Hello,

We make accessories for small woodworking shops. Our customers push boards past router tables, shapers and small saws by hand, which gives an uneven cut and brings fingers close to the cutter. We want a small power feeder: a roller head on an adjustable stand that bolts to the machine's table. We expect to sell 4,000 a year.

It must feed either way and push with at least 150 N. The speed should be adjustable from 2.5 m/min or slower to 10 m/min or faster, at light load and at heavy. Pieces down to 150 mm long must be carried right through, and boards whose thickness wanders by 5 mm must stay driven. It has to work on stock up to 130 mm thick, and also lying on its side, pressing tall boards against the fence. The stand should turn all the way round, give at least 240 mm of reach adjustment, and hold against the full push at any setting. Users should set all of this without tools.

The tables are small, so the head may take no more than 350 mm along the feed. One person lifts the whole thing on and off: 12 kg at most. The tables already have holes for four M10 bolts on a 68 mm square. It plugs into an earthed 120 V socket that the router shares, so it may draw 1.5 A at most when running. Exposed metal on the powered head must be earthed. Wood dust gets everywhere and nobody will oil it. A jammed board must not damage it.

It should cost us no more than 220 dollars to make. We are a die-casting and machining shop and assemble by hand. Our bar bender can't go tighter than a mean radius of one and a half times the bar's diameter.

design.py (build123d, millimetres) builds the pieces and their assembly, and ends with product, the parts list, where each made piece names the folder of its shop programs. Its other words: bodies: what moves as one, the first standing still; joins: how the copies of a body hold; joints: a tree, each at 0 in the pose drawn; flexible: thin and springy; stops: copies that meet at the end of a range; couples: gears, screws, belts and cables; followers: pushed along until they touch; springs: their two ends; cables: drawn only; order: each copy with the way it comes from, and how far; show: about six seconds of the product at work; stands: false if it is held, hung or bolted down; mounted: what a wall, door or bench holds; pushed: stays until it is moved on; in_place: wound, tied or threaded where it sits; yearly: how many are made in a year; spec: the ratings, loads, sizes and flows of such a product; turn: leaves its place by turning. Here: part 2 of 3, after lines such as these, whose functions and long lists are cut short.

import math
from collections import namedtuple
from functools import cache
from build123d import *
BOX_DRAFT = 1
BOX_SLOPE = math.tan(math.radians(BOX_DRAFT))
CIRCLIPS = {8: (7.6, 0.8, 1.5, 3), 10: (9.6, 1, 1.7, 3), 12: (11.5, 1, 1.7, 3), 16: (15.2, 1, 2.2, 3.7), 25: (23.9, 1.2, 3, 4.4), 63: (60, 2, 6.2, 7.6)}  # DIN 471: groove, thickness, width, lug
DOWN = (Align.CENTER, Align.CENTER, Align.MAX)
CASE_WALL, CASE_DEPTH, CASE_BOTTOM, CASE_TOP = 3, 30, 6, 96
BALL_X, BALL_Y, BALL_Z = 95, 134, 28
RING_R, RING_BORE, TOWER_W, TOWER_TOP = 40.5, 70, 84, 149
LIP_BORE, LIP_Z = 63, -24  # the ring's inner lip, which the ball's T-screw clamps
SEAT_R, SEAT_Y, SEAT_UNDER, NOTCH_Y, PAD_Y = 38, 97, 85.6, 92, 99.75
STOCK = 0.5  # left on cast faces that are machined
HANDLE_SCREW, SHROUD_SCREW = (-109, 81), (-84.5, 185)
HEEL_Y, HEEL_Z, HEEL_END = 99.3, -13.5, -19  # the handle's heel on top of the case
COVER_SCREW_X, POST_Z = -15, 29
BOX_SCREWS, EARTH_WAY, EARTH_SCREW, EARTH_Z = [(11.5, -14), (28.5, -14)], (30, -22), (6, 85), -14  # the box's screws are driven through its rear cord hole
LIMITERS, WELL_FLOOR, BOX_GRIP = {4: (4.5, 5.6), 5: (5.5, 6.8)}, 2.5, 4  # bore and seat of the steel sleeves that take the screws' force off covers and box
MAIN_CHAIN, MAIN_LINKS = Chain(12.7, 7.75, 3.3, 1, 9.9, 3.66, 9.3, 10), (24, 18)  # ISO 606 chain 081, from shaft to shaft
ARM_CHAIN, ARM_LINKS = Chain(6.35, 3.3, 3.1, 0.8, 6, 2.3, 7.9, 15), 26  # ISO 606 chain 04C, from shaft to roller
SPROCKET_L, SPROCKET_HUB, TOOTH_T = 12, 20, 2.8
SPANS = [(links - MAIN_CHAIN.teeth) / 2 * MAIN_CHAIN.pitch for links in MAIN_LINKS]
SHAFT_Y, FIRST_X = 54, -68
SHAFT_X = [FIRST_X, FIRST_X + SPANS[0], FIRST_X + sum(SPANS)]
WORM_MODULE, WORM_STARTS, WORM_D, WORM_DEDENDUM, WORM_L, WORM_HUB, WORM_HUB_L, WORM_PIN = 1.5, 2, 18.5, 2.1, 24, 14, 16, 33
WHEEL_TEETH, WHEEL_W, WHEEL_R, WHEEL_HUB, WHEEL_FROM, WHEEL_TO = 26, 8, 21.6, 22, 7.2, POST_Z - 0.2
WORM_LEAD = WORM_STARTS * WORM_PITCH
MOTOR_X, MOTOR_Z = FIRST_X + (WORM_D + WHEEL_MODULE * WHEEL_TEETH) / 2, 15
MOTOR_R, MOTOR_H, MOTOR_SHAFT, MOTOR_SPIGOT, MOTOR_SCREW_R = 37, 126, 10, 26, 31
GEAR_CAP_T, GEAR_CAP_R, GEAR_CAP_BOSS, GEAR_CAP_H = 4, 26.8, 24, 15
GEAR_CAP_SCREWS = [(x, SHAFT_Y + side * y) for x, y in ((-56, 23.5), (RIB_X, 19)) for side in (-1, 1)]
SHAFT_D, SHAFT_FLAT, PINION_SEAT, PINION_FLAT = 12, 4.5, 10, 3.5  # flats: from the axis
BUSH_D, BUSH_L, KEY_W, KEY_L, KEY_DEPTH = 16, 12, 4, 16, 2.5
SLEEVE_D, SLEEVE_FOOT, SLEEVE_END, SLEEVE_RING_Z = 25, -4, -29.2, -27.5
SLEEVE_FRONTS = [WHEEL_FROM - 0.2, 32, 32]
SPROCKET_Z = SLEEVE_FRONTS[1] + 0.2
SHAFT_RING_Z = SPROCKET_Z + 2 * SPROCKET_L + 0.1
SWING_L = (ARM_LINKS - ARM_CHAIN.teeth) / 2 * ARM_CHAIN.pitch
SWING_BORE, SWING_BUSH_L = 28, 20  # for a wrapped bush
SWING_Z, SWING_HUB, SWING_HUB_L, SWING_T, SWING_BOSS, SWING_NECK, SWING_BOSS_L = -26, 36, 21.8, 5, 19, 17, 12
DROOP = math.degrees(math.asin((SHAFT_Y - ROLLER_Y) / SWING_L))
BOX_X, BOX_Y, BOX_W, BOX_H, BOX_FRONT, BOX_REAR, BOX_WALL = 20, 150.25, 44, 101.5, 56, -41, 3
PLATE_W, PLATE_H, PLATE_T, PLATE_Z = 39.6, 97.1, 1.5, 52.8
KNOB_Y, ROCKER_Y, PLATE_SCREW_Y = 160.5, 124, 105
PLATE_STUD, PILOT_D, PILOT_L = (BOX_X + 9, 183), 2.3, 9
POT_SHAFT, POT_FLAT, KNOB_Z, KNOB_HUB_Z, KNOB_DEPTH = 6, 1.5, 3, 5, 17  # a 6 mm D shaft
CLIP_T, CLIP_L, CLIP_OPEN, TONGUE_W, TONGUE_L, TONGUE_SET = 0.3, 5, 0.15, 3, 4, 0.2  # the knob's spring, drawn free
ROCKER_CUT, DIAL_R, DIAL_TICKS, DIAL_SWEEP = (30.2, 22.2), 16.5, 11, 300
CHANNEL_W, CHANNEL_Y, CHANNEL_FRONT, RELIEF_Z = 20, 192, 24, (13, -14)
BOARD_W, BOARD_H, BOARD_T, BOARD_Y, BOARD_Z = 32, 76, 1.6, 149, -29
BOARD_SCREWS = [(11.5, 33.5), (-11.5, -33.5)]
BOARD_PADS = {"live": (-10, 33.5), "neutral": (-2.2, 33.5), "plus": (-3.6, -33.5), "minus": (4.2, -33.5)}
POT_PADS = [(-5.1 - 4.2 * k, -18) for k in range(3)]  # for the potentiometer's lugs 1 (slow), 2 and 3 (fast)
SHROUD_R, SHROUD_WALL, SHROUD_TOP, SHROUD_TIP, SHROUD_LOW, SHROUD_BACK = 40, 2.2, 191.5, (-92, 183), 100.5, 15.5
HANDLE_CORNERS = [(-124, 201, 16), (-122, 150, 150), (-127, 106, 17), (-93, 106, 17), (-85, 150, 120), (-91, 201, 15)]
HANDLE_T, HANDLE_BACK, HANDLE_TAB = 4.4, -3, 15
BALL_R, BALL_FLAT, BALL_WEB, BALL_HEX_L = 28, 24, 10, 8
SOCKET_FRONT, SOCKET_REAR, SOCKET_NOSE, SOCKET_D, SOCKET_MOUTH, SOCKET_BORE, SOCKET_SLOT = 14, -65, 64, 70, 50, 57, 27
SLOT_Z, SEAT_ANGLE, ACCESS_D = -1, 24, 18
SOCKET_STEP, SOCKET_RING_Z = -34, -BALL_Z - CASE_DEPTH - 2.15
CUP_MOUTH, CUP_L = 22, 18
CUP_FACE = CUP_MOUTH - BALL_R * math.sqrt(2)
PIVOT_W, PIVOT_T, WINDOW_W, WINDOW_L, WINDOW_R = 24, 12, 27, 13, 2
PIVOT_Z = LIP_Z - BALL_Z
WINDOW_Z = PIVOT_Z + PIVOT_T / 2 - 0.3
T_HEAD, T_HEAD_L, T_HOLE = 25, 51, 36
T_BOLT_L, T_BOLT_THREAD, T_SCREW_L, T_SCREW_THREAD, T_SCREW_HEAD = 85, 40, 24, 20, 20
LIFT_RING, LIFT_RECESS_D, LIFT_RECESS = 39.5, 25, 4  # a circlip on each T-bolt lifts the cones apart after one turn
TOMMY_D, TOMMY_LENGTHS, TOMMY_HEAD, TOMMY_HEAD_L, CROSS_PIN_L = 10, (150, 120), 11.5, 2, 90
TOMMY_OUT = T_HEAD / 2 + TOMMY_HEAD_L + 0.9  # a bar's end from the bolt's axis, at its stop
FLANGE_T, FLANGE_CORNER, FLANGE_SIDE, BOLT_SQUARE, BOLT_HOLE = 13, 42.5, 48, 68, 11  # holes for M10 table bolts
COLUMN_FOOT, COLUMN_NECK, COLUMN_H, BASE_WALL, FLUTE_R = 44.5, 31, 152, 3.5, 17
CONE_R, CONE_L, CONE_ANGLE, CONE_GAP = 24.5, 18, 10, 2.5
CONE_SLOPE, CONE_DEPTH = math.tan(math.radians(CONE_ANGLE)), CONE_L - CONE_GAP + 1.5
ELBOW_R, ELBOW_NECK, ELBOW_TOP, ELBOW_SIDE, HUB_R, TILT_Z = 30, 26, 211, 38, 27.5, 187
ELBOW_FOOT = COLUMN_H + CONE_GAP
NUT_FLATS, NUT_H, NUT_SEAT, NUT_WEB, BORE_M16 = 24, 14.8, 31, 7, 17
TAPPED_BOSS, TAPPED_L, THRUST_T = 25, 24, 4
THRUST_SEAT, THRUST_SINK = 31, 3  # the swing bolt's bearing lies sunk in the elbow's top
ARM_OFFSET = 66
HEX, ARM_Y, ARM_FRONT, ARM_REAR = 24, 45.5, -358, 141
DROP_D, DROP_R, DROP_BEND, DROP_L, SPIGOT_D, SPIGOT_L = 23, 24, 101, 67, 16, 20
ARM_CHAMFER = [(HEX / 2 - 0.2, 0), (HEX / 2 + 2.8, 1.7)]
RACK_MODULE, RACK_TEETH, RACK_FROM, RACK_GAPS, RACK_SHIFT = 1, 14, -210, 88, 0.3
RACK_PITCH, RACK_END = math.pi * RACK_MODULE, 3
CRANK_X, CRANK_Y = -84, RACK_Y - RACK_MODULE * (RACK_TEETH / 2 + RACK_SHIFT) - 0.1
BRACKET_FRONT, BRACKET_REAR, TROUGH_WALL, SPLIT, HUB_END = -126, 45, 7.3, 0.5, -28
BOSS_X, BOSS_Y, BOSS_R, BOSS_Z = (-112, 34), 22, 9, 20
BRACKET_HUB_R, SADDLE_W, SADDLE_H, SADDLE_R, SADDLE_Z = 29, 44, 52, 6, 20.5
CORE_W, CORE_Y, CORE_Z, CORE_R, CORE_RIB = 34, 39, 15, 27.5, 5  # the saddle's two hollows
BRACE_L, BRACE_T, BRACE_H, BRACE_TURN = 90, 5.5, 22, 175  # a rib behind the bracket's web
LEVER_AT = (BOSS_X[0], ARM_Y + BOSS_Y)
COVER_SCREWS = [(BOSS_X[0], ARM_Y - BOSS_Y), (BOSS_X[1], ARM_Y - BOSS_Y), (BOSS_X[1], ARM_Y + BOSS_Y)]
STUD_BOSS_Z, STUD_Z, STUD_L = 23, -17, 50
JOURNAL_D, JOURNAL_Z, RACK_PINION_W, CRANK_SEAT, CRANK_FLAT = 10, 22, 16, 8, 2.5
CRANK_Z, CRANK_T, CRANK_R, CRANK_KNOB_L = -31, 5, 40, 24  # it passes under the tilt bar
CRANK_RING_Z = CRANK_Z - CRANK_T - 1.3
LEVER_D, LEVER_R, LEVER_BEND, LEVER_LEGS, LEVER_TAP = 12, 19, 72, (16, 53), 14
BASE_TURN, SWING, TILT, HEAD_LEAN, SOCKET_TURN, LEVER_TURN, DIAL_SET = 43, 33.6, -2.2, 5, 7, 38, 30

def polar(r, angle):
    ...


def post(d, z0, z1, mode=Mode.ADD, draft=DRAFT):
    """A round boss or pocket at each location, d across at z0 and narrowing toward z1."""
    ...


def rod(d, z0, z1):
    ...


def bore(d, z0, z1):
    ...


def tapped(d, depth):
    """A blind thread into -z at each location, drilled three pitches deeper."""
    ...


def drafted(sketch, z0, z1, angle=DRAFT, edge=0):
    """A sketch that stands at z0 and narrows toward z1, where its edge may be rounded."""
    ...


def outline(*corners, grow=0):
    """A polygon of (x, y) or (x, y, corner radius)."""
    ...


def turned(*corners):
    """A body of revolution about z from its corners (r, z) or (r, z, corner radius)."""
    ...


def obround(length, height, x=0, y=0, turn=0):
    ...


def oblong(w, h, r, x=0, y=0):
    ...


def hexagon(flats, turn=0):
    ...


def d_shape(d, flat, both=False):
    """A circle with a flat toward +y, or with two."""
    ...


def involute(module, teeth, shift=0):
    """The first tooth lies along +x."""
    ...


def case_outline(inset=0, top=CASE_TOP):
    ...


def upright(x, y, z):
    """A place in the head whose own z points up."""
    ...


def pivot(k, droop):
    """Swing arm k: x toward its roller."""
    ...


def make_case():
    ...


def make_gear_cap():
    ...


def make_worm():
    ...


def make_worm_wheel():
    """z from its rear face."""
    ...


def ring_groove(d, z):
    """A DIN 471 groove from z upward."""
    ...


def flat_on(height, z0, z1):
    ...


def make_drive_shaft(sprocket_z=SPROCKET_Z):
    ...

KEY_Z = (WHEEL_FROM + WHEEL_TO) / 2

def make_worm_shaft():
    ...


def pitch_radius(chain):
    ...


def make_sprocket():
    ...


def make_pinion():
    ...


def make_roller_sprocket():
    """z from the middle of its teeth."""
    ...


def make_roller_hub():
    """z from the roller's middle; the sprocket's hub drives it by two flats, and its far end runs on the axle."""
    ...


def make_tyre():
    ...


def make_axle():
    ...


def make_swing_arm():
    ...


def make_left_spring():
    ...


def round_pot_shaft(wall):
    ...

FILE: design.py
def make_knob():
    """Its pointer is toward +y; it is pushed on the shaft."""
    with BuildSketch() as grip:
        Circle(9.6)
        with PolarLocations(13.6, 6):
            Circle(5.2, mode=Mode.SUBTRACT)
        fillet(grip.vertices(), 2)
    with BuildPart() as knob:
        add(turned((0, 0), (11, 0), (10.8, 5, 1), (7, 7.5), (0, 7.5)))
        add(drafted(grip.sketch, 5, 19, 2, edge=1))
        add(turned((0, 0), (8.8, 0), (8.7, 3.6), (6.5, 5), (6.2, KNOB_DEPTH), (0, KNOB_DEPTH)), mode=Mode.SUBTRACT)
        add(drafted(round_pot_shaft(CLIP_T + 1.4), KNOB_DEPTH, KNOB_HUB_Z, BOX_DRAFT / 2))
        extrude(round_pot_shaft(CLIP_T), KNOB_HUB_Z + CLIP_L, mode=Mode.SUBTRACT)  # straight seat for the spring
        add(drafted(round_pot_shaft(0.1), KNOB_HUB_Z + CLIP_L, KNOB_DEPTH, BOX_DRAFT / 2), mode=Mode.SUBTRACT)  # guides the tip of a 6 mm D shaft
        add(drafted(oblong(1.2, 3, 0.5, 0, 9), 5, 8.5, 3))
    return knob.part


def make_board():
    with BuildPart() as board:
        extrude(oblong(BOARD_W, BOARD_H, 1), BOARD_T)
        with Locations(*BOARD_SCREWS):
            bore(3.2, 0, BOARD_T)
        with Locations(*BOARD_PADS.values()):
            bore(1.75, 0, BOARD_T)
        with Locations(*POT_PADS):
            bore(0.85, 0, BOARD_T)
    return board.part


def make_handle():
    """In the head's coordinates."""
    x, y = HANDLE_SCREW
    halves = ((SHROUD_BACK, HANDLE_T / 2), (HANDLE_BACK, HANDLE_T / 2 - 0.2))
    with BuildPart() as heel:  # a forked channel, screwed down on the case
        add(drafted(oblong(HANDLE_TAB, 13, 1, x, CASE_TOP + 3), 0, HEEL_END))
        add([drafted(case_outline(), -CASE_DEPTH, 0), drafted(oblong(HANDLE_TAB - 5, 12, 0.8, x, HEEL_Y + 6), HEEL_END, 0, BOX_DRAFT),
             drafted(oblong(4.7, 14, 1, x, CASE_TOP), HEEL_END, HEEL_Z + 2.5, BOX_DRAFT)], mode=Mode.SUBTRACT)
    with BuildPart() as handle:
        add(heel.part)
        for end, half in halves:
            add(drafted(outline(*HANDLE_CORNERS, grow=half), 0, end, BOX_DRAFT, edge=1.4))
        # tab for the lower screw, with three ribs
        add(drafted(outline((x - HANDLE_TAB / 2, y - 7, 7), (x + HANDLE_TAB / 2, y - 7, 7), (x + HANDLE_TAB / 2, 108), (x - HANDLE_TAB / 2, 108)), 0, 3.5))
        for dx, low in ((-6.3, y), (0, y + 8), (6.3, y)):
            add(drafted(oblong(2.2, 107 - low, 1, x + dx, (107 + low) / 2), 3.5, 9.5 if dx else 7))
        # bracket for the upper screw
        add(drafted(outline((-96, 196), (-96, 192.5), (-88, SHROUD_TOP - 3.5, 4), (-77, SHROUD_TOP - 3.5), (-77, SHROUD_TOP), (-88, SHROUD_TOP, 6)), 0, SHROUD_BACK, BOX_DRAFT))
        with Locations(SHROUD_SCREW):
            post(9, 0, SHROUD_BACK, draft=BOX_DRAFT)
        for end, half in halves:
            add(drafted(outline(*HANDLE_CORNERS, grow=abs(end) * BOX_SLOPE - half), end, 0, BOX_DRAFT), mode=Mode.SUBTRACT)
        add([drafted(oblong(6 - k * k / 18, 2, 0.7, -120.7 - k * k / 36, 153 + 3.8 * k), 0, SHROUD_BACK - 2, BOX_DRAFT) for k in range(-6, 7)])  # finger ribs
        with Locations(HANDLE_SCREW):
            bore(6, 0, 3.5)
        with Locations(SHROUD_SCREW):
            post(2.9, SHROUD_BACK, 3, Mode.SUBTRACT, BOX_DRAFT / 2)
            with Locations((-4, 3.7)):
                post(3.2, SHROUD_BACK, 2, Mode.SUBTRACT, BOX_DRAFT / 2)  # cores the junction
    return handle.part


# ---- The ball joint

def socket_bore():
    """The ball bears on the cone behind the mouth."""
    cone = lambda r: (r, (BALL_R - r * math.cos(math.radians(SEAT_ANGLE))) / math.sin(math.radians(SEAT_ANGLE)))
    return [(SOCKET_BORE / 2, SOCKET_REAR), cone(SOCKET_BORE / 2), cone(SOCKET_MOUTH / 2)]


def socket_nose():
    return [(SOCKET_MOUTH / 2, SOCKET_FRONT), (SOCKET_NOSE / 2, SOCKET_FRONT, 1.5), (SOCKET_D / 2, -BALL_Z)]


def socket_spigot():
    """It turns in the case's ring and in the ring's lip."""
    r, tail = RING_BORE / 2 - 0.04, LIP_BORE / 2 - 0.04
    return [(tail - 0.5, SOCKET_REAR), (tail, SOCKET_REAR + 0.5), (tail, SOCKET_STEP), (r - 0.5, SOCKET_STEP), (r, SOCKET_STEP + 0.5), (r, -BALL_Z)]


def make_socket():
    with BuildPart() as socket:
        add(turned(*socket_bore(), *socket_nose(), *socket_spigot()[::-1]))
        with BuildSketch(Plane(upright(0, 15, 0))):  # the arm's slot
            SlotCenterPoint((0, -SOCKET_FRONT), (0, -SLOT_Z), SOCKET_SLOT)
        extrude(amount=25, mode=Mode.SUBTRACT)
        ring_groove(LIP_BORE, SOCKET_RING_Z)
        with Locations(upright(0, 0, 0)):
            bore(ACCESS_D, -SOCKET_D, 0)  # for the ball's screw
        with BuildSketch(Plane(upright(0, 0, WINDOW_Z))):  # the pivot bar floats in these windows
            RectangleRounded(WINDOW_W, WINDOW_L, WINDOW_R)
        extrude(amount=SOCKET_D, both=True, mode=Mode.SUBTRACT)
    return socket.part


def rounded_hexagon(flats, r):
    """The arm's end, and its seat in the ball; the corners lie toward y."""
    with BuildSketch() as flat:
        add(hexagon(flats, 30))
        fillet(flat.vertices(), r)
    return flat.sketch


def ball_seat():
    return rounded_hexagon(HEX + 0.1, 3.2)


def drop_key():
    return rounded_hexagon(HEX, 3.5)


def ball_forging():
    """z toward the arm; the band is where the flash is trimmed."""
    with BuildPart() as ball:
        Sphere(BALL_R)
        Cylinder(BALL_R - 0.03, 2 * BALL_R, mode=Mode.INTERSECT)
        bore(2 * BALL_R, BALL_FLAT, BALL_R)
    return ball.part


def make_ball():
    with BuildPart() as ball:
        add(ball_forging())
        extrude(Pos(0, 0, BALL_FLAT) * ball_seat(), -BALL_HEX_L, mode=Mode.SUBTRACT)
        bore(11, 0, BALL_R)
        bore(ACCESS_D, -BALL_R, BALL_FLAT - BALL_HEX_L - BALL_WEB)
    return ball.part


def cup_profile():
    r, back = SOCKET_BORE / 2 - 0.3, CUP_FACE - CUP_L
    return [(0, back), (r - 1, back), (r, back + 1), (r, CUP_FACE - 4), (r - 4, CUP_FACE), (CUP_MOUTH, CUP_FACE), (CUP_MOUTH - 11.5, CUP_FACE - 11.5), (0, CUP_FACE - 11.5)]


def make_cup():
    return turned(*cup_profile())


def pivot_outline():
    with BuildSketch() as flat:
        Circle(RING_BORE / 2 - 0.3)
        Rectangle(PIVOT_W, RING_BORE, mode=Mode.INTERSECT)
        fillet(flat.vertices(), 1)
    return flat.sketch


def make_pivot_bar():
    """The T-screw drives its ends against the ring's lip and the socket's circlip against the lip's back, so one handle locks ball and ring."""
    with BuildPart() as bar:
        extrude(pivot_outline(), PIVOT_T)
        bore(12, 0, PIVOT_T)
    return bar.part


def t_profile(d, length, head):
    """z from the face under the head."""
    return [(0, -length), (d / 2 - 1.3, -length), (d / 2, 1.3 - length), (d / 2, 0), (head / 2, 0), (head / 2, T_HEAD_L, head / 2 - 1.5), (0, T_HEAD_L)]


def t_handle(d, length, head, hole):
    with BuildPart() as bolt:
        add(turned(*t_profile(d, length, head)))
        with Locations(Location((0, 0, T_HOLE), (0, 90, 0))):
            bore(hole, -head, head)
    return bolt.part


def make_t_bolt():
    with BuildPart() as bolt:
        add(t_handle(16, T_BOLT_L, T_HEAD, TOMMY_D + 0.2))
        ring_groove(16, -LIFT_RING - 1.1)
    return bolt.part


def make_t_screw():
    return t_handle(12, T_SCREW_L, T_SCREW_HEAD, TOMMY_D)


def tommy_bar(length):
    """Both ends are upset once it is in its bolt."""
    r, head = TOMMY_D / 2, TOMMY_HEAD / 2
    return turned((0, 0), (head, 0, 0.6), (head, TOMMY_HEAD_L), (r, TOMMY_HEAD_L + 1), (r, length - TOMMY_HEAD_L - 1), (head, length - TOMMY_HEAD_L), (head, length, 0.6), (0, length))


def make_swing_bar():
    return tommy_bar(TOMMY_LENGTHS[0])


def make_tilt_bar():
    return tommy_bar(TOMMY_LENGTHS[1])


# ---- The stand

BOLT_HOLES = [polar(BOLT_SQUARE / math.sqrt(2), 45 + 90 * k) for k in range(4)]
CONE_TOP = ELBOW_FOOT + CONE_L - CONE_GAP
TAPPED_TOP = CONE_TOP - NUT_WEB


def flange_outline(inset=0):
    corner, side = FLANGE_CORNER - inset, FLANGE_SIDE - inset
    with BuildSketch() as flat:
        with BuildLine():
            for k in range(4):
                ThreePointArc(*[Vector(p).rotate(Axis.Z, 90 * k) for p in ((corner, -corner), (side, 0), (corner, corner))])
        make_face()
        fillet(flat.vertices(), 8 - inset)
    return flat.sketch


def column(inset, top):
    """The tapered column, fluted to clear the bolts' heads."""
    radius = lambda z: COLUMN_FOOT + (COLUMN_NECK - COLUMN_FOOT) * (z - FLANGE_T) / (COLUMN_H - FLANGE_T) - inset
    low = FLANGE_T - 1 - 1.25 * inset
    with BuildPart() as body:
        add(turned((0, low), (radius(low), low), (radius(top), top, 3.5 - inset / 2), (0, top)))
        with PolarLocations(0, 4, 45), Locations(Location((COLUMN_FOOT - 8 + FLUTE_R, 0, FLANGE_T), (0, -2.5, 0))):
            bore(2 * (FLUTE_R + inset), -FLANGE_T, COLUMN_H)
    return body.part

def base_cone(stock=0):
    return [(CONE_R + CONE_GAP * CONE_SLOPE + stock, COLUMN_H), (CONE_R - (CONE_L - CONE_GAP) * CONE_SLOPE + stock, CONE_TOP)]


@cache
def base_casting():
    with BuildPart() as base:
        add(drafted(flange_outline(), 0, FLANGE_T, edge=2))
        add(column(0, COLUMN_H))
        fillet(base.faces().filter_by(Plane.XY).filter_by_position(Axis.Z, FLANGE_T - 0.1, FLANGE_T + 0.1)[0].inner_wires()[0].edges(), 1)
        add(turned((0, COLUMN_H), *base_cone(STOCK), (0, CONE_TOP)))
        # the hollow, with a boss for the T-bolt's thread
        with BuildSketch(mode=Mode.PRIVATE) as under:
            add(flange_outline(BASE_WALL))
            with Locations(*BOLT_HOLES):
                Circle(BOLT_HOLE, mode=Mode.SUBTRACT)
            fillet(under.vertices(), 2)
        add(drafted(under.sketch, 0, FLANGE_T - BASE_WALL, 3), mode=Mode.SUBTRACT)
        add(column(BASE_WALL, COLUMN_H - 5), mode=Mode.SUBTRACT)
        post(2 * CONE_R - 9, COLUMN_H - 5, CONE_TOP - 5, Mode.SUBTRACT)
        post(TAPPED_BOSS, CONE_TOP - 5, TAPPED_TOP - TAPPED_L)
        post(13.5, TAPPED_TOP - TAPPED_L, TAPPED_TOP, Mode.SUBTRACT)
        post(BORE_M16 + 0.4, CONE_TOP, TAPPED_TOP, Mode.SUBTRACT, 3)
        with Locations(*BOLT_HOLES):
            post(BOLT_HOLE - 0.6, 0, FLANGE_T, Mode.SUBTRACT, 2.5)
    return base.part


def make_base():
    with BuildPart() as base:
        add(base_casting())
        add(turned(*base_cone(), (CONE_R + 2, CONE_TOP), (CONE_R + 2, COLUMN_H)), mode=Mode.SUBTRACT)
        bore(16, TAPPED_TOP - TAPPED_L, TAPPED_TOP)
        with Locations(*BOLT_HOLES):
            bore(BOLT_HOLE, 0, FLANGE_T)
    return base.part


def cone_seat(mouth, way, stock=0):
    """The hollow cone of a swivel, entered at z = mouth."""
    return turned((0, mouth), (CONE_R - stock, mouth), (CONE_R - CONE_DEPTH * CONE_SLOPE - stock, mouth + way * CONE_DEPTH), (0, mouth + way * CONE_DEPTH))


def elbow_cone(stock=0):
    return [(CONE_R + CONE_GAP * CONE_SLOPE + stock, ELBOW_SIDE), (CONE_R - (CONE_L - CONE_GAP) * CONE_SLOPE + stock, ELBOW_SIDE + CONE_L)]


@cache
def elbow_casting():
    """z up from the tilt axis, the side cone toward +y."""
    foot, top = ELBOW_FOOT - TILT_Z, ELBOW_TOP - TILT_Z
    with BuildPart() as elbow:
        with Locations(upright(0, 0, 0)):
            add(turned((0, 0), (top - 2, 0), (HUB_R, ELBOW_SIDE, 1), *elbow_cone(1), (0, ELBOW_SIDE + CONE_L)))
        with Locations(Rot(0, -58, 0) * Pos(0, 0, top + 0.5)):  # the shallow flat on the side boss
            add(drafted(oblong(40, 2 * ELBOW_SIDE - 15, 2), 5, 0, 5), mode=Mode.SUBTRACT)
        add(turned((0, foot), (ELBOW_R, foot, 4), (ELBOW_R - 0.5, -8, 100), (ELBOW_NECK, top, 9), (0, top)))
        with Locations(Location((0, NUT_SEAT - 8, 0), (0, 90, 0))):  # the nut slides in from the side
            add(drafted(oblong(NUT_FLATS + 2, 17.4, 1), 30, -14.5, BOX_DRAFT), mode=Mode.SUBTRACT)
        add(elbow_cores(), mode=Mode.SUBTRACT)
    return elbow.part


def elbow_cores():
    """Drawn out downward and sideways."""
    foot, top, r = ELBOW_FOOT - TILT_Z, ELBOW_TOP - TILT_Z, BORE_M16 / 2 - 1
    end = ELBOW_SIDE + CONE_L
    return (cone_seat(foot, 1, 1) + turned((0, foot), (r + 0.3, foot), (r - 0.8, top), (0, top)),
            upright(0, 0, 0) * turned((0, NUT_SEAT - 1), (r - 0.8, NUT_SEAT - 1), (r, end), (0, end)))


def make_elbow():
    with BuildPart() as elbow:
        add(elbow_casting())
        add(cone_seat(ELBOW_FOOT - TILT_Z, 1), mode=Mode.SUBTRACT)
        bore(BORE_M16, -ELBOW_TOP, ELBOW_TOP)
        bore(THRUST_SEAT, ELBOW_TOP - TILT_Z - THRUST_SINK, ELBOW_TOP)
        bore(LIFT_RECESS_D, ELBOW_FOOT - TILT_Z, ELBOW_FOOT - TILT_Z + CONE_DEPTH + LIFT_RECESS)
        with Locations(upright(0, 0, 0)):
            add(turned(*elbow_cone(), (HUB_R, ELBOW_SIDE + CONE_L), (HUB_R, ELBOW_SIDE)), mode=Mode.SUBTRACT)
            bore(BORE_M16, ELBOW_SIDE + CONE_L, 10.5)
    return elbow.part


def clamp_half(lever_boss):
    """What the bracket and its cover share: a trough for the hexagon, with a flange, four bosses and the pinion's room."""
    length, middle = BRACKET_REAR - BRACKET_FRONT, (BRACKET_REAR + BRACKET_FRONT) / 2
    first, *ridges, last = trough()[::-1]
    wall = outline(first, *[(*ridge, 0) for ridge in ridges], last, grow=TROUGH_WALL)
    with BuildPart() as half:
        extrude(Plane.YZ.offset(BRACKET_FRONT) * wall, length, dir=(1, 0, 0))
        add(drafted(oblong(length - 1, 60, 1, middle, ARM_Y), SPLIT, HEX), mode=Mode.INTERSECT)
        add(drafted(oblong(length, 2 * BOSS_Y + 3, 3, middle, ARM_Y), SPLIT, 4, BOX_DRAFT))
        add([drafted(oblong(2 * BOSS_R, 2 * BOSS_Y - 4, 1, x, ARM_Y), SPLIT, BOSS_Z - 0.5) for x in BOSS_X])  # webs from the bosses to the trough
        for at, top in zip([LEVER_AT, *COVER_SCREWS], (lever_boss, BOSS_Z, BOSS_Z, BOSS_Z)):
            with Locations(at):
                post(2 * BOSS_R + 3, SPLIT, 4, draft=3)
                with Locations((0, 0, SPLIT)):
                    add(turned((0, 0), (BOSS_R + 0.5, 0), (BOSS_R, top - SPLIT, 1.5), (0, top - SPLIT)))
        with Locations((CRANK_X, CRANK_Y, SPLIT)):
            add(turned((0, 0), (13.5, 0), (13, JOURNAL_Z - SPLIT - 7), (11, JOURNAL_Z - SPLIT, 2), (0, JOURNAL_Z - SPLIT)))
    return half.part


def trough():
    """The hexagon bears on the two slopes."""
    corner, flat = HEX / math.sqrt(3) + 0.03, HEX / 2 + 0.2
    knee = corner - flat / math.sqrt(3)
    return [(ARM_Y + y, z) for y, z in ((-flat - 0.4, SPLIT), (-flat, knee), (0, corner), (flat, knee), (flat + 0.4, SPLIT))]


def clamp_hollows():
    with BuildPart() as hollows:
        with BuildSketch(Plane.YZ.offset(BRACKET_FRONT - 1)):
            Polygon(*trough()[::-1], align=None)
        extrude(amount=BRACKET_REAR - BRACKET_FRONT + 2)
        with Locations((CRANK_X, CRANK_Y)):
            post(19, 0, RACK_PINION_W / 2 + 0.3, draft=3)
            post(JOURNAL_D - 0.6, RACK_PINION_W / 2, JOURNAL_Z + 1, draft=2)
        with Locations((CRANK_X, CRANK_Y + 10), *[(x, ARM_Y + side * 9) for x in BOSS_X for side in (-1, 1)]):
            add(drafted(oblong(11, 6, 1.5), 5, 13.5, 3))  # cores the junctions
    return hollows.part


HUB_MOUTH = ARM_OFFSET - ELBOW_SIDE - CONE_GAP


def brace():
    """Runs from the bolt's boss along x, and takes the feed force off the web."""
    with BuildPart() as rib:
        add(drafted(oblong(BRACE_L, BRACE_T, 1, BRACE_L / 2), 4, -BRACE_H, 2))
        split(bisect_by=Plane((BRACE_L, 0, SPLIT), z_dir=(-BRACE_H, 0, BRACE_L)))
    return rib.part


@cache
def bracket_casting():
    with BuildPart() as bracket:
        add(clamp_half(BOSS_Z))
        with Locations((0, 0, SPLIT)):
            add(turned((0, 0), (BRACKET_HUB_R + 1, 0), (BRACKET_HUB_R, HUB_MOUTH - SPLIT, 1.5), (0, HUB_MOUTH - SPLIT)))
        add(drafted(oblong(SADDLE_W, SADDLE_H, SADDLE_R + 6, 0, SADDLE_H / 2), SPLIT, SADDLE_Z, 3, edge=SADDLE_R))  # a saddle blends the hub into the trough
        post(31, SPLIT, HUB_END)
        foot, heel = polar(HUB_R + 1, -112), polar(HUB_R + 1, -30)
        add(drafted(outline((BOSS_X[0] - 3, ARM_Y - BOSS_Y - BOSS_R), (foot.X, foot.Y), (heel.X, heel.Y), (BOSS_X[1] + BOSS_R, ARM_Y - BOSS_Y), (BOSS_X[0], ARM_Y - BOSS_Y)), SPLIT, 5, 3))  # web
        add([clamp_hollows(), cone_seat(HUB_MOUTH, -1, STOCK)], mode=Mode.SUBTRACT)
        with BuildSketch(mode=Mode.PRIVATE) as moat:  # cores the hub's floor
            Circle(HUB_R - 2)
            Circle(15.5, mode=Mode.SUBTRACT)
        add(drafted(moat.sketch, SPLIT, 3.5, 5), mode=Mode.SUBTRACT)
        with BuildSketch(mode=Mode.PRIVATE) as cores:  # the saddle is hollow behind, with a rib
            Rectangle(CORE_W, CORE_Y, align=(Align.CENTER, Align.MIN))
            Circle(CORE_R, mode=Mode.SUBTRACT)
            Rectangle(CORE_RIB, 2 * CORE_Y, mode=Mode.SUBTRACT)
            fillet(cores.vertices(), 3)
        add(drafted(cores.sketch, SPLIT, CORE_Z, 3, edge=1.5), mode=Mode.SUBTRACT)
        add(Rot(0, 0, BRACE_TURN) * brace())
        post(BORE_M16 + 1.6, HUB_END, 10, Mode.SUBTRACT, BOX_DRAFT)
        post(LIFT_RECESS_D + 0.4, HUB_MOUTH - CONE_DEPTH, HUB_MOUTH - CONE_DEPTH - LIFT_RECESS, Mode.SUBTRACT, 4)
        with Locations(*COVER_SCREWS):
            post(6.2, SPLIT, BOSS_Z, Mode.SUBTRACT, 2)
        with Locations(LEVER_AT):
            post(9.8, SPLIT, BOSS_Z, Mode.SUBTRACT, 2)
    return bracket.part


def make_bracket():
    with BuildPart() as bracket:
        add(bracket_casting())
        add(cone_seat(HUB_MOUTH, -1), mode=Mode.SUBTRACT)
        with Locations(*COVER_SCREWS):
            bore(8, 0, BOSS_Z)
        with Locations((CRANK_X, CRANK_Y)):
            bore(JOURNAL_D, 0, JOURNAL_Z)
    return bracket.part


@cache
def bracket_cover_casting():
    with BuildPart() as cover:
        add(clamp_half(STUD_BOSS_Z))
        add(clamp_hollows(), mode=Mode.SUBTRACT)
        with Locations(*COVER_SCREWS):
            post(10, SPLIT, BOSS_Z, Mode.SUBTRACT, 2)
        with Locations(LEVER_AT):
            post(6.2, SPLIT, STUD_BOSS_Z, Mode.SUBTRACT, 2)
    return cover.part.mirror(Plane.XY)


def make_bracket_cover():
    with BuildPart() as cover:
        add(bracket_cover_casting())
        with Locations((CRANK_X, CRANK_Y)):
            bore(JOURNAL_D, 0, -JOURNAL_Z)
        with Locations(LEVER_AT):
            bore(8, 0, STUD_Z - 2)  # for the lever's stud
            bore(6.8, 0, -STUD_BOSS_Z)
    return cover.part


def make_arm():
    """The hexagon bar; its bent end is a piece of its own, brazed in without a bead."""
    depth, flank = 2.25 * RACK_MODULE, math.tan(math.radians(20))
    mouth, floor, under = RACK_PITCH / 4 + (RACK_MODULE + 0.3) * flank, RACK_PITCH / 4 - 1.25 * RACK_MODULE * flank, ARM_Y - HEX / 2
    gap = ((-mouth, -0.3), (-floor, depth), (floor, depth), (mouth, -0.3))
    teeth = [(RACK_FROM + (k + 0.5) * RACK_PITCH + x, under + y) for k in range(RACK_GAPS) for x, y in gap]
    with BuildPart() as arm:
        with BuildSketch(Plane.YZ.offset(ARM_FRONT)):
            with Locations((ARM_Y, 0)):
                add(hexagon(HEX, 30))
        extrude(amount=ARM_REAR - ARM_FRONT)
        with Locations(DROP_START):
            add(turned(*ARM_CHAMFER, (HEX, 0)), mode=Mode.SUBTRACT)
        with BuildSketch():
            Polygon((RACK_FROM, under - 1), *teeth, (teeth[-1][0], under - 1), align=None)
        extrude(amount=HEX, both=True, mode=Mode.SUBTRACT)
        with Locations(DROP_START):
            bore(SPIGOT_D, 0, SPIGOT_L + 2)
    return arm.part


BEND_END = Vector(ARM_FRONT, ARM_Y - DROP_R) + polar(DROP_R, 90 + DROP_BEND)
DROP_WAY = polar(1, 180 + DROP_BEND)
DROP_END = Location(BEND_END + DROP_WAY * DROP_L, DROP_BEND - 90) * Rot(90, 0, 0)  # z leaves the end face
BALL_CENTRE = BEND_END + DROP_WAY * (DROP_L + BALL_FLAT)


DROP_START = Location((ARM_FRONT, ARM_Y, 0), (0, 90, 0))  # z enters the hexagon bar


def drop_bend():
    with BuildPart() as bend:
        with BuildLine():
            TangentArc((ARM_FRONT, ARM_Y), BEND_END, tangent=(-1, 0))
            Line(BEND_END, DROP_END.position)
        with BuildSketch(Plane(DROP_START)):
            Circle(DROP_D / 2)
        sweep()
    return bend.part


def drop_collar(stock=0):
    """What the hexagon for the ball is cut from."""
    return [(0, -1.5), (DROP_D / 2, -1.5), (HEX / 2 + 2.5, 0.5), (HEX / 2 + 2.5, BALL_HEX_L + stock)]


def make_drop():
    """Forged, since the bending machine takes no bar so tight a bend."""
    with BuildPart() as key:
        add(turned(*drop_collar(), (0, BALL_HEX_L)))
        extrude(drop_key(), HEX, both=True, mode=Mode.INTERSECT)
    with BuildPart() as drop:
        add([drop_bend(), DROP_END * key.part])
        with Locations(DROP_START):
            rod(SPIGOT_D - 0.1, 0, SPIGOT_L)
        with Locations(DROP_END * Pos(0, 0, BALL_HEX_L)):
            tapped(10, 17)
    return drop.part


def rack_pinion_profile():
    r, tip, half, end = JOURNAL_D / 2 - 0.05, RACK_MODULE * (RACK_TEETH / 2 + 1 + RACK_SHIFT), RACK_PINION_W / 2, CRANK_RING_Z - 1.2
    seat = CRANK_SEAT / 2 - 0.02
    return [(0, end), (seat - 0.3, end), (seat, end + 0.3), (seat, CRANK_Z), (r, CRANK_Z), (r, -half), (tip, -half), (tip, half), (r, half), (r, JOURNAL_Z - 1.5), (r - 0.5, JOURNAL_Z - 1), (0, JOURNAL_Z - 1)]


def make_rack_pinion():
    with BuildPart() as pinion:
        add(turned(*rack_pinion_profile()))
        bore(20, -RACK_PINION_W / 2, RACK_PINION_W / 2)
        extrude(involute(RACK_MODULE, RACK_TEETH, RACK_SHIFT), RACK_PINION_W / 2, both=True)
        ring_groove(CRANK_SEAT, CRANK_RING_Z)
        flat_on(CRANK_FLAT, CRANK_Z - CRANK_T - 3, CRANK_Z)
    return pinion.part


def crank_outline():
    with BuildSketch() as flat:
        add(obround(CRANK_R + 18, 18, CRANK_R / 2))
        add(d_shape(CRANK_SEAT + 0.2, CRANK_FLAT + 0.1), mode=Mode.SUBTRACT)
    return flat.sketch


def make_crank():
    with BuildPart() as crank:
        extrude(crank_outline(), CRANK_T)
        with Locations((CRANK_R, 0)):
            bore(6, 0, CRANK_T)
    return crank.part


def make_lever():
    with BuildPart() as lever:
        with BuildLine(Plane.XZ):
            stem = Line((0, 0), (0, LEVER_LEGS[0]))
            bend = JernArc(stem @ 1, stem % 1, LEVER_R, -LEVER_BEND)
            Line(bend @ 1, bend @ 1 + (bend % 1) * LEVER_LEGS[1])
        with BuildSketch():
            Circle(LEVER_D / 2)
        sweep()
        chamfer(lever.faces().filter_by(GeomType.PLANE).sort_by(Axis.X)[-1].edges(), 0.5)
        bore(8, 0, LEVER_TAP)
        bore(6.8, 0, LEVER_TAP + 3)
    return lever.part


# ---- Bought parts

def make_motor():
    """z up from its flange."""
    with BuildPart() as motor:
        add(turned((0, -5), (MOTOR_SPIGOT / 2 - 0.03, -5), (MOTOR_SPIGOT / 2 - 0.03, 0), (MOTOR_R, 0), (MOTOR_R, 18.7), (MOTOR_R - 0.4, 19), (MOTOR_R, 19.3), (MOTOR_R, MOTOR_H, 12), (0, MOTOR_H)))
        for turn in (0, 180):  # brush caps and the end cap's screws
            with Locations(Rot(0, 0, turn) * Location((0, 0, 106.5), (90, 0, 0))):
                rod(21, 30, MOTOR_R + 2.5)
                bore(16, MOTOR_R + 1.5, MOTOR_R + 3)
                rod(14.5, MOTOR_R, MOTOR_R + 2.8)
                with Locations((0, 0, MOTOR_R + 2.8)):
                    Box(8, 1.4, 3, mode=Mode.SUBTRACT)
            with Locations(Rot(0, 0, turn) * Pos(0, -MOTOR_SCREW_R, 0)):
                bore(6, MOTOR_H - 6, MOTOR_H)
                with Locations((0, 0, MOTOR_H - 6)):
                    rod(5, 0, 1.8)
                bore(5, 0, 13)
        with Locations(Rot(0, 0, 25) * Location((0, 0, 115), (0, 90, 0))):  # cord outlet
            rod(15, 25, MOTOR_R + 5)
        bore(MOTOR_SHAFT + 0.06, -5, 60)
    return motor.part


WORM_Y = SHAFT_Y - WORM_L / 2


def make_motor_shaft():
    with BuildPart() as shaft:
        rod(MOTOR_SHAFT - 0.02, WORM_Y + 2 - SEAT_Y, 59.9)
        with Locations(Location((0, 0, WORM_Y + WORM_PIN - SEAT_Y), (0, 90, 0))):
            bore(3, -MOTOR_SHAFT, MOTOR_SHAFT)
    return shaft.part


def make_chain(chain, span):
    """A closed loop round equal sprockets at x = 0 and span, its pins in the sprockets' gaps."""
    r, step, odd_teeth = pitch_radius(chain), 360 / chain.teeth, chain.teeth % 2
    wrap = [polar(r, 90 + (odd_teeth / 2 - k) * step) + (span, 0) for k in range((chain.teeth + 1) // 2)]
    run = round(wrap[0].X / chain.pitch)
    half = [Vector(0, r) + (wrap[0] - (0, r)) * k / run for k in range(run)] + wrap
    pins = half + [Vector(span, 0) - p for p in half]
    with BuildPart() as loop:
        for odd, z in enumerate((chain.inside / 2, chain.inside / 2 + chain.plate + 0.1)):
            with BuildSketch(Plane.XY.offset(z), Plane.XY.offset(-z - chain.plate)):
                for p, q in list(zip(pins, pins[1:] + pins[:1]))[odd::2]:
                    SlotCenterPoint((p + q) / 2, q, chain.height)
            extrude(amount=chain.plate)
        with Locations(*pins):
            Cylinder(chain.roller / 2, chain.inside)
            Cylinder(chain.pin / 2, chain.width)
    return loop.part


def make_ring(inside, outside, height):
    """Washers, bushes and spacers."""
    return turned((inside / 2, 0), (outside / 2, 0), (outside / 2, height), (inside / 2, height))


def make_limiter(d, length):
    """A split sleeve that springs into its moulded hole; the screw tightens on it."""
    inside, outside = LIMITERS[d]
    with BuildPart() as limiter:
        add(make_ring(inside, outside, length))
        Box(outside, 0.4, length, align=(Align.MIN, Align.CENTER, Align.MIN), mode=Mode.SUBTRACT)
    return limiter.part


def make_circlip(d):
    groove, t, width, lug = CIRCLIPS[d]
    with BuildPart() as ring:
        with BuildSketch():
            Circle(groove / 2 + width)
            with Locations((0, (1 - groove - lug) / 2)):
                RectangleRounded(2 * lug + 2, lug + 1, 1)
            Circle(groove / 2, mode=Mode.SUBTRACT)
            Rectangle(2.2, groove + lug, align=(Align.CENTER, Align.MAX), mode=Mode.SUBTRACT)
        extrude(amount=t)
    return ring.part


def make_nut(d, flats, height):
    with BuildPart() as nut:
        extrude(hexagon(flats), height)
        bore(d, 0, height)
    return nut.part


def make_cap_screw(d, length):
    with BuildPart() as screw:
        add(turned((0, -length), (d / 2, -length), (d / 2, 0), *[({4: 7, 5: 8.5, 10: 16}[d] / 2, z) for z in (0, d)], (0, d)))
        extrude(Pos(0, 0, d) * hexagon({4: 3, 5: 4, 10: 8}[d]), -0.55 * d, mode=Mode.SUBTRACT)
    return screw.part


def make_button_screw(d, length, head, height, key):
    """Its low head lets the crank pass over it."""
    with BuildPart() as screw:
        with BuildSketch(Plane.XZ):
            with BuildLine():
                side = Polyline((0.6 * key, height), (0, height), (0, -length), (d / 2, -length), (d / 2, 0), (head / 2, 0), (head / 2, 0.15 * height))
                RadiusArc(side @ 1, side @ 0, -0.55 * head)
            make_face()
        revolve(axis=Axis.Z)
        extrude(Pos(0, 0, height) * hexagon(key), -0.6 * height, mode=Mode.SUBTRACT)
    return screw.part


def make_pan_screw(d, length, head, height):
    with BuildPart() as screw:
        add(turned((0, -length), (d / 2, -length), (d / 2, 0), (head / 2, 0), (head / 2, height, 0.6 * height), (0, height)))
        with Locations((0, 0, height)), PolarLocations(0, 2, angular_range=180):
            Box(0.55 * head, 0.12 * head, 1.2 * height, mode=Mode.SUBTRACT)
    return screw.part


def make_lock_nut():
    with BuildPart() as nut:
        add(make_nut(8, 13, 6.8))
        add(turned((4, 6.8), (6.1, 6.8), (5.2, 9.2), (4, 9.2)))
    return nut.part


def make_weld_stud():
    return turned((0, 0), (2.75, 0), (2.75, 1), (1.8, 1), (1.8, 2), (2, 2), (2, 8), (0, 8))


def make_wire_bush():
    return turned((1.6, -8), (2.9, -8), (2.9, 0), (4, 0), (4, 1), (1.6, 1))


def make_pin(d, length):
    """Pins and studs."""
    with BuildPart() as pin:
        rod(d, 0, length)
        chamfer(pin.edges().filter_by(GeomType.CIRCLE), 0.08 * d)
    return pin.part


def make_stud():
    return make_pin(8, STUD_L).mirror(Plane.XY)


def make_key():
    with BuildPart() as key:
        extrude(obround(KEY_L, KEY_W, turn=90), KEY_W)
    return key.part


def make_crank_handle():
    return turned((0, -CRANK_T), (3, -CRANK_T), (3, 0), (7, 0), (7, 4), (11, 16, 12), (10.5, CRANK_KNOB_L, 4), (0, CRANK_KNOB_L))


ROCKER_TABS = [(x, y, -24) for x in (-10, 0, 10) for y in (-5.5, 5.5)]

def make_switch():
    w, h = ROCKER_CUT
    with BuildPart() as switch:
        add(drafted(oblong(34.5, 29.5, 1.5), 0, 2.5, 15))
        Box(w - 0.3, h - 0.3, 17, align=DOWN)
        with BuildSketch(Plane.XZ):  # snap wedges
            Polygon((w / 2 - 0.2, -0.9), (w / 2 + 0.5, -3.4), (w / 2 - 0.2, -11), align=None)
            mirror(about=Plane.YZ)
        extrude(amount=5, both=True)
        Box(w - 3, h - 1.7, 14, mode=Mode.SUBTRACT)
        with Locations(Location((0, 0, 1), (90, 0, 0))):
            Cylinder(0.65, h - 0.8, mode=Mode.SUBTRACT)
        with Locations(*[(x, y, -17) for x, y, _ in ROCKER_TABS]):
            Box(0.8, 4.8, 9, align=DOWN)
    return switch.part


def make_rocker():
    """In the middle, which is off."""
    r, h = ROCKER_CUT[0] / 2 - 1.7, ROCKER_CUT[1]
    with BuildPart() as rocker:
        with BuildSketch(Plane.XZ):
            Circle(r)
            Polygon((0, 3.5), (-r, 5.5), (-r, -3), (r, -3), (r, 5.5), align=None, mode=Mode.INTERSECT)
        extrude(amount=h / 2 - 1, both=True)
        with Locations(Rot(90, 0, 0)):
            Cylinder(0.6, h - 0.9)
    return rocker.part


def make_varistor():
    """It stands between the switch's tabs, with its leads on the middle pair."""
    with BuildPart() as varistor:
        with Locations(Rot(0, 90, 0)):
            rod(10, 3, 6.6)
            with Locations((0, 4.4), (0, -4.4)):
                rod(0.8, 1, 3)
                rod(2.4, 0.4, 1)  # an eye on the lead's end
    return varistor.part


POT_LUGS = [(x, -16.5, -3.5) for x in (-5, 0, 5)]  # 1 to 3: turned anticlockwise, the wiper reaches lug 1 and the mains switch opens
MAINS_LUGS = [(x, y, -23) for x in (-4.5, 4.5) for y in (3.5, -3.5)]


def make_potentiometer():
    with BuildPart() as body:
        rod(16.5, -8.5, 0)
        rod(17.5, -18, -8.5)  # the mains switch
        with Locations(*[(x, y, -18) for x, y, _ in MAINS_LUGS]):
            Box(0.5, 2.8, 6, align=DOWN)
        rod(7, 0, 7)
        with Locations((0, -6.25, -2.6)):
            Box(14, 12.5, 1.4)
        with Locations(*[(x, -8.75, z) for x, _, z in POT_LUGS]):
            Box(2.2, 17.5, 0.5)
        with Locations((7.8, 0, 0.4)):
            Box(0.9, 2.4, 2)
        bore(6.12, -1.5, 7)
        bore(12.2, -5, -1.5)
    return body.part


def make_pot_shaft():
    with BuildPart() as shaft:
        rod(POT_SHAFT, -1.6, KNOB_Z + KNOB_DEPTH)
        rod(12, -4.9, -1.6)
        flat_on(POT_FLAT, KNOB_Z + KNOB_HUB_Z, KNOB_Z + KNOB_DEPTH)
    return shaft.part


def make_knob_spring():
    """A split D-shaped clip that springs open in the knob; its lanced tongue presses on the shaft's flat."""
    with BuildPart() as clip:
        with BuildSketch():
            add(d_shape(POT_SHAFT + CLIP_OPEN + 2 * CLIP_T, POT_FLAT + CLIP_T))
            add(d_shape(POT_SHAFT + CLIP_OPEN, POT_FLAT), mode=Mode.SUBTRACT)
            Rectangle(1, POT_SHAFT, align=(Align.CENTER, Align.MAX), mode=Mode.SUBTRACT)
        extrude(amount=CLIP_L)
        root, back = CLIP_L - TONGUE_L, POT_FLAT + CLIP_T
        with Locations((0, POT_FLAT, CLIP_L)):
            Box(TONGUE_W + 0.4, 1, TONGUE_L, align=DOWN, mode=Mode.SUBTRACT)
        with BuildSketch(Plane.YZ):
            Polygon((POT_FLAT, root), (back, root), (back - TONGUE_SET, CLIP_L), (POT_FLAT - TONGUE_SET, CLIP_L), align=None)
        extrude(amount=TONGUE_W / 2, both=True)
    return clip.part


def make_strain_relief():
    with BuildPart() as bush:
        add(turned((3.9, 7.2), (3.9, -10.8), (6.1, -10.8), (7.5, -3.2), (6.9, -3.2), (6.9, 0), (8.5, 0), (8.5, 7.2, 0.8)))
        for y, z0, z1 in ((6.2, -11, 0), (7.5, 0, 8)):
            with PolarLocations(0, 2):
                flat_on(y, z0, z1)
    return bush.part


def make_ring_terminal():
    with BuildPart() as terminal:
        rod(8, 0, 0.75)
        Box(7, 2.8, 0.75, align=(Align.MIN, Align.CENTER, Align.MIN))
        with Locations(Location((0, 0, 1.65), (0, 90, 0))):
            rod(4.3, 6.2, 17)
        bore(4.3, 0, 0.75)
    return terminal.part


def make_plug():
    """NEMA 5-15P, lying along x."""
    with BuildPart() as plug:
        with BuildSketch(Plane.YZ):
            RectangleRounded(26, 26, 7)
        with BuildSketch(Plane.YZ.offset(28)):
            RectangleRounded(15, 13, 5)
        loft()
        with Locations(Rot(0, 90, 0)):
            post(12, 28, 46, draft=4)
            with Locations((6.7, 0)):
                rod(4.75, -20.6, 0)
        with Locations((-8.75, -6.35, 5.2), (-8.75, 6.35, 5.2)):
            Box(17.5, 1.5, 6.35)
    return plug.part


# ---- Where things stand

FLIP = Rot(180, 0, 0)
SWIVEL = Location((0, 0, TILT_Z), SWING)
ARM = SWIVEL * Location((0, ARM_OFFSET, 0), (90, 0, 0)) * Rot(0, 0, TILT)
BALL = Location((ARM * Pos(BALL_CENTRE)).position, (90 + HEAD_LEAN, 0, 0))
HEAD = BALL * Pos(-BALL_X, -BALL_Y, -BALL_Z)
SOCKET = BALL * Rot(0, 0, SOCKET_TURN)
MOTOR = HEAD * upright(MOTOR_X, SEAT_Y, MOTOR_Z)
SHAFTS = [HEAD * Pos(x, SHAFT_Y) for x in SHAFT_X]
SWINGS = [HEAD * pivot(k, DROOP) for k in range(3)]
AXLES = [place * Pos(SWING_L, 0) for place in SWINGS]
ROLLERS = [place * Rot(0, 0, 180) for place in AXLES]
WORM = MOTOR * Rot(0, 0, 90 - 360 * WORM_L / 2 / WORM_LEAD)  # a thread lies in the wheel's gap
PLATE = HEAD * Pos(BOX_X, BOX_Y, PLATE_Z)
POT = HEAD * Pos(BOX_X, KNOB_Y, PLATE_Z)
DIAL = POT * Rot(0, 0, DIAL_SET)
SWITCH = HEAD * Pos(BOX_X, ROCKER_Y, PLATE_Z + PLATE_T)
BOARD = HEAD * Pos(BOX_X, BOARD_Y, BOARD_Z)
RELIEFS = [HEAD * upright(BOX_X, CHANNEL_Y, z) for z in RELIEF_Z]
EARTHS = [HEAD * Pos(*EARTH_SCREW, EARTH_Z) * FLIP, HEAD * Pos(*PLATE_STUD, PLATE_Z - 1) * Rot(0, 180, 0)]
PLUG = Location((-447, 464, 13), -100)
T_SWING = Location((0, 0, ELBOW_TOP + THRUST_T - THRUST_SINK), 55)
T_TILT = ARM * Pos(0, 0, HUB_END - THRUST_T) * Rot(0, 0, 236) * FLIP
T_BALL = BALL * Pos(0, 0, CUP_FACE - CUP_L - T_SCREW_L) * Rot(0, 0, 246) * FLIP
TOMMIES = [place * Pos(-out, 0, T_HOLE) * Rot(0, 90, 0) for place, out in ((T_SWING, TOMMY_OUT), (T_TILT, TOMMY_OUT), (T_BALL, CROSS_PIN_L / 2))]
# the pinion turns a tooth into the rack's gap above it
CRANK = ARM * Location((CRANK_X, CRANK_Y), 90 + 2 * 360 / RACK_TEETH + math.degrees((CRANK_X - RACK_FROM - RACK_PITCH / 2) % RACK_PITCH / (RACK_MODULE * RACK_TEETH / 2)))
LEVER = ARM * Pos(*LEVER_AT, BOSS_Z + 1.6) * Rot(0, 0, LEVER_TURN)


if __name__ == "__main__":
    t_bolt, thrust_bearing, shim, lift_ring, cover_shim = make_t_bolt(), make_ring(17, 30, THRUST_T), make_ring(17, 24, 1), make_circlip(16), make_ring(9, 15, 2 * SPLIT)
    drive_shaft, sprocket, pinion, roller_sprocket, hub, tyre = make_drive_shaft(), make_sprocket(), make_pinion(), make_roller_sprocket(), make_roller_hub(), make_tyre()
    swing_arm, axle, left_spring, arm_chain = make_swing_arm(), make_axle(), make_left_spring(), make_chain(ARM_CHAIN, SWING_L)
    bush, swing_bush = make_ring(SHAFT_D, BUSH_D, BUSH_L), make_ring(SLEEVE_D, SWING_BORE, SWING_BUSH_L)
    small_ring, large_ring, sleeve_ring = make_circlip(PINION_SEAT), make_circlip(SHAFT_D), make_circlip(SLEEVE_D)
    axle_nut, roller_washer, relief = make_lock_nut(), make_ring(10.5, 30, 2.5), make_strain_relief()
    m3_screw, m4_screw, m5_screw = make_pan_screw(3, 10, 5.6, 2.4), make_pan_screw(4, 10, 8, 3.1), make_pan_screw(5, 16, 9.5, 3.7)
    clamp_screw, motor_screw, box_screw, clamp_lock = make_button_screw(8, 35, 14, 4.4, 5), make_cap_screw(5, 16), make_cap_screw(4, 12), make_ring(8.2, 12.7, 2)
    small_screw, earth_terminal, earth_lock = make_pan_screw(2.9, 9.5, 5.5, 2.4), make_ring_terminal(), make_ring(4.1, 7.6, 0.9)
    cover_sleeve, box_sleeve = make_limiter(4, WELL_FLOOR), make_limiter(4, BOX_GRIP)
    inner, outer = Pos(0, 0, SPROCKET_Z), Pos(0, 0, SPROCKET_Z + SPROCKET_L)
    teeth = Pos(0, 0, SPROCKET_L / 2)
    assembly = Compound(children=[
        Rot(0, 0, BASE_TURN) * make_base(),  # Base-1
        SWIVEL * make_elbow(),  # Elbow-1
        *[place * t_bolt for place in (T_SWING, T_TILT)],  # T-bolt
        *[place * Pos(0, 0, -THRUST_T) * thrust_bearing for place in (T_SWING, T_TILT)],  # Thrust bearing
        *[place * Pos(0, 0, -LIFT_RING) * shim for place in (T_SWING, T_TILT)],  # Lifting washer
        *[place * Pos(0, 0, -LIFT_RING - 1) * lift_ring for place in (T_SWING, T_TILT)],  # Lifting ring
        SWIVEL * upright(0, NUT_SEAT - NUT_H, 0) * make_nut(16, NUT_FLATS, NUT_H),  # Swivel nut-1
        TOMMIES[0] * make_swing_bar(),  # Swing bar-1
        TOMMIES[1] * make_tilt_bar(),  # Tilt bar-1
        ARM * make_bracket(),  # Bracket-1
        ARM * make_bracket_cover(),  # Bracket cover-1
        *[ARM * Pos(*at, -BOSS_Z - 2) * FLIP * clamp_screw for at in COVER_SCREWS],  # Clamp screw
        *[ARM * Pos(*at, -BOSS_Z - 2) * clamp_lock for at in COVER_SCREWS],  # Clamp lock washer
        *[ARM * Pos(*at, -SPLIT) * cover_shim for at in COVER_SCREWS],  # Cover shim
        ARM * Pos(*LEVER_AT, STUD_Z + STUD_L) * make_stud(),  # Lever stud-1
        ARM * Pos(*LEVER_AT, BOSS_Z) * make_ring(8.4, 16, 1.6),  # Lever washer-1
        LEVER * make_lever(),  # Lever-1
        CRANK * make_rack_pinion(),  # Rack pinion-1
        CRANK * Pos(0, 0, CRANK_Z - CRANK_T) * make_crank(),  # Crank-1
        CRANK * Pos(0, 0, CRANK_RING_Z + 0.1) * make_circlip(8),  # Crank ring-1
        CRANK * Pos(CRANK_R, 0, CRANK_Z - CRANK_T) * FLIP * make_crank_handle(),  # Crank handle-1
        ARM * make_arm(),  # Arm-1
        ARM * make_drop(),  # Arm drop-1
        ARM * DROP_END * Pos(0, 0, BALL_FLAT) * FLIP * make_ball(),  # Ball-1
        ARM * DROP_END * Pos(0, 0, BALL_HEX_L + BALL_WEB) * make_ring(10.2, 16, 2.5),  # Ball lock washer-1
        ARM * DROP_END * Pos(0, 0, BALL_HEX_L + BALL_WEB + 2.5) * make_cap_screw(10, 25),  # Ball screw-1
        SOCKET * make_socket(),  # Socket-1
        SOCKET * make_cup(),  # Cup-1
        SOCKET * Pos(0, 0, PIVOT_Z) * make_pivot_bar(),  # Pivot bar-1
        SOCKET * Location((0, 0, SOCKET_RING_Z + 0.1), 180) * make_circlip(LIP_BORE),  # Socket ring-1
        T_BALL * make_t_screw(),  # T-screw-1
        TOMMIES[2] * make_pin(TOMMY_D, CROSS_PIN_L),  # Cross pin-1
        HEAD * make_case(),  # Case-1
        *[place * Pos(0, 0, z) * bush for place, front in zip(SHAFTS, SLEEVE_FRONTS) for z in (SLEEVE_END, front - BUSH_L)],  # Bush
        SHAFTS[0] * Pos(0, 0, POST_Z + GEAR_CAP_H - BUSH_L) * bush,  # Bush-7
        MOTOR * make_motor(),  # Motor-1
        WORM * make_motor_shaft(),  # Motor shaft-1
        WORM * Pos(0, 0, WORM_Y - SEAT_Y) * make_worm(),  # Worm-1
        WORM * Pos(-7, 0, WORM_Y + WORM_PIN - SEAT_Y) * Rot(0, 90, 0) * make_ring(1.8, 3, 14),  # Worm pin-1
        *[MOTOR * Pos(0, side * MOTOR_SCREW_R, y - SEAT_Y) * FLIP * motor_screw for side, y in ((-1, NOTCH_Y - 0.85), (1, CASE_TOP - CASE_WALL - 0.5))],  # Motor screw
        SHAFTS[0] * make_worm_shaft(),  # Worm shaft-1
        SHAFTS[0] * upright(0, SHAFT_D / 2 - KEY_DEPTH, KEY_Z) * make_key(),  # Key-1
        SHAFTS[0] * Location((0, 0, WHEEL_FROM), 90) * make_worm_wheel(),  # Worm wheel-1
        SHAFTS[0] * Pos(0, 0, POST_Z) * make_gear_cap(),  # Gear cap-1
        *[HEAD * Pos(*at, POST_Z + GEAR_CAP_T) * m3_screw for at in GEAR_CAP_SCREWS],  # M3 screw
        *[place * drive_shaft for place in SHAFTS[1:]],  # Drive shaft
        *[SHAFTS[k] * row * teeth * sprocket for k, row in ((0, outer), (1, outer), (1, inner), (2, inner))],  # Sprocket
        SHAFTS[2] * outer * make_ring(SHAFT_D, 18, SPROCKET_L),  # Spacer-1
        SHAFTS[0] * outer * teeth * make_chain(MAIN_CHAIN, SPANS[0]),  # Long chain-1
        SHAFTS[1] * inner * teeth * make_chain(MAIN_CHAIN, SPANS[1]),  # Short chain-1
        *[place * Pos(0, 0, SHAFT_RING_Z) * large_ring for place in SHAFTS],  # Sprocket ring
        *[place * Pos(0, 0, SWING_Z) * swing_arm for place in SWINGS],  # Swing arm
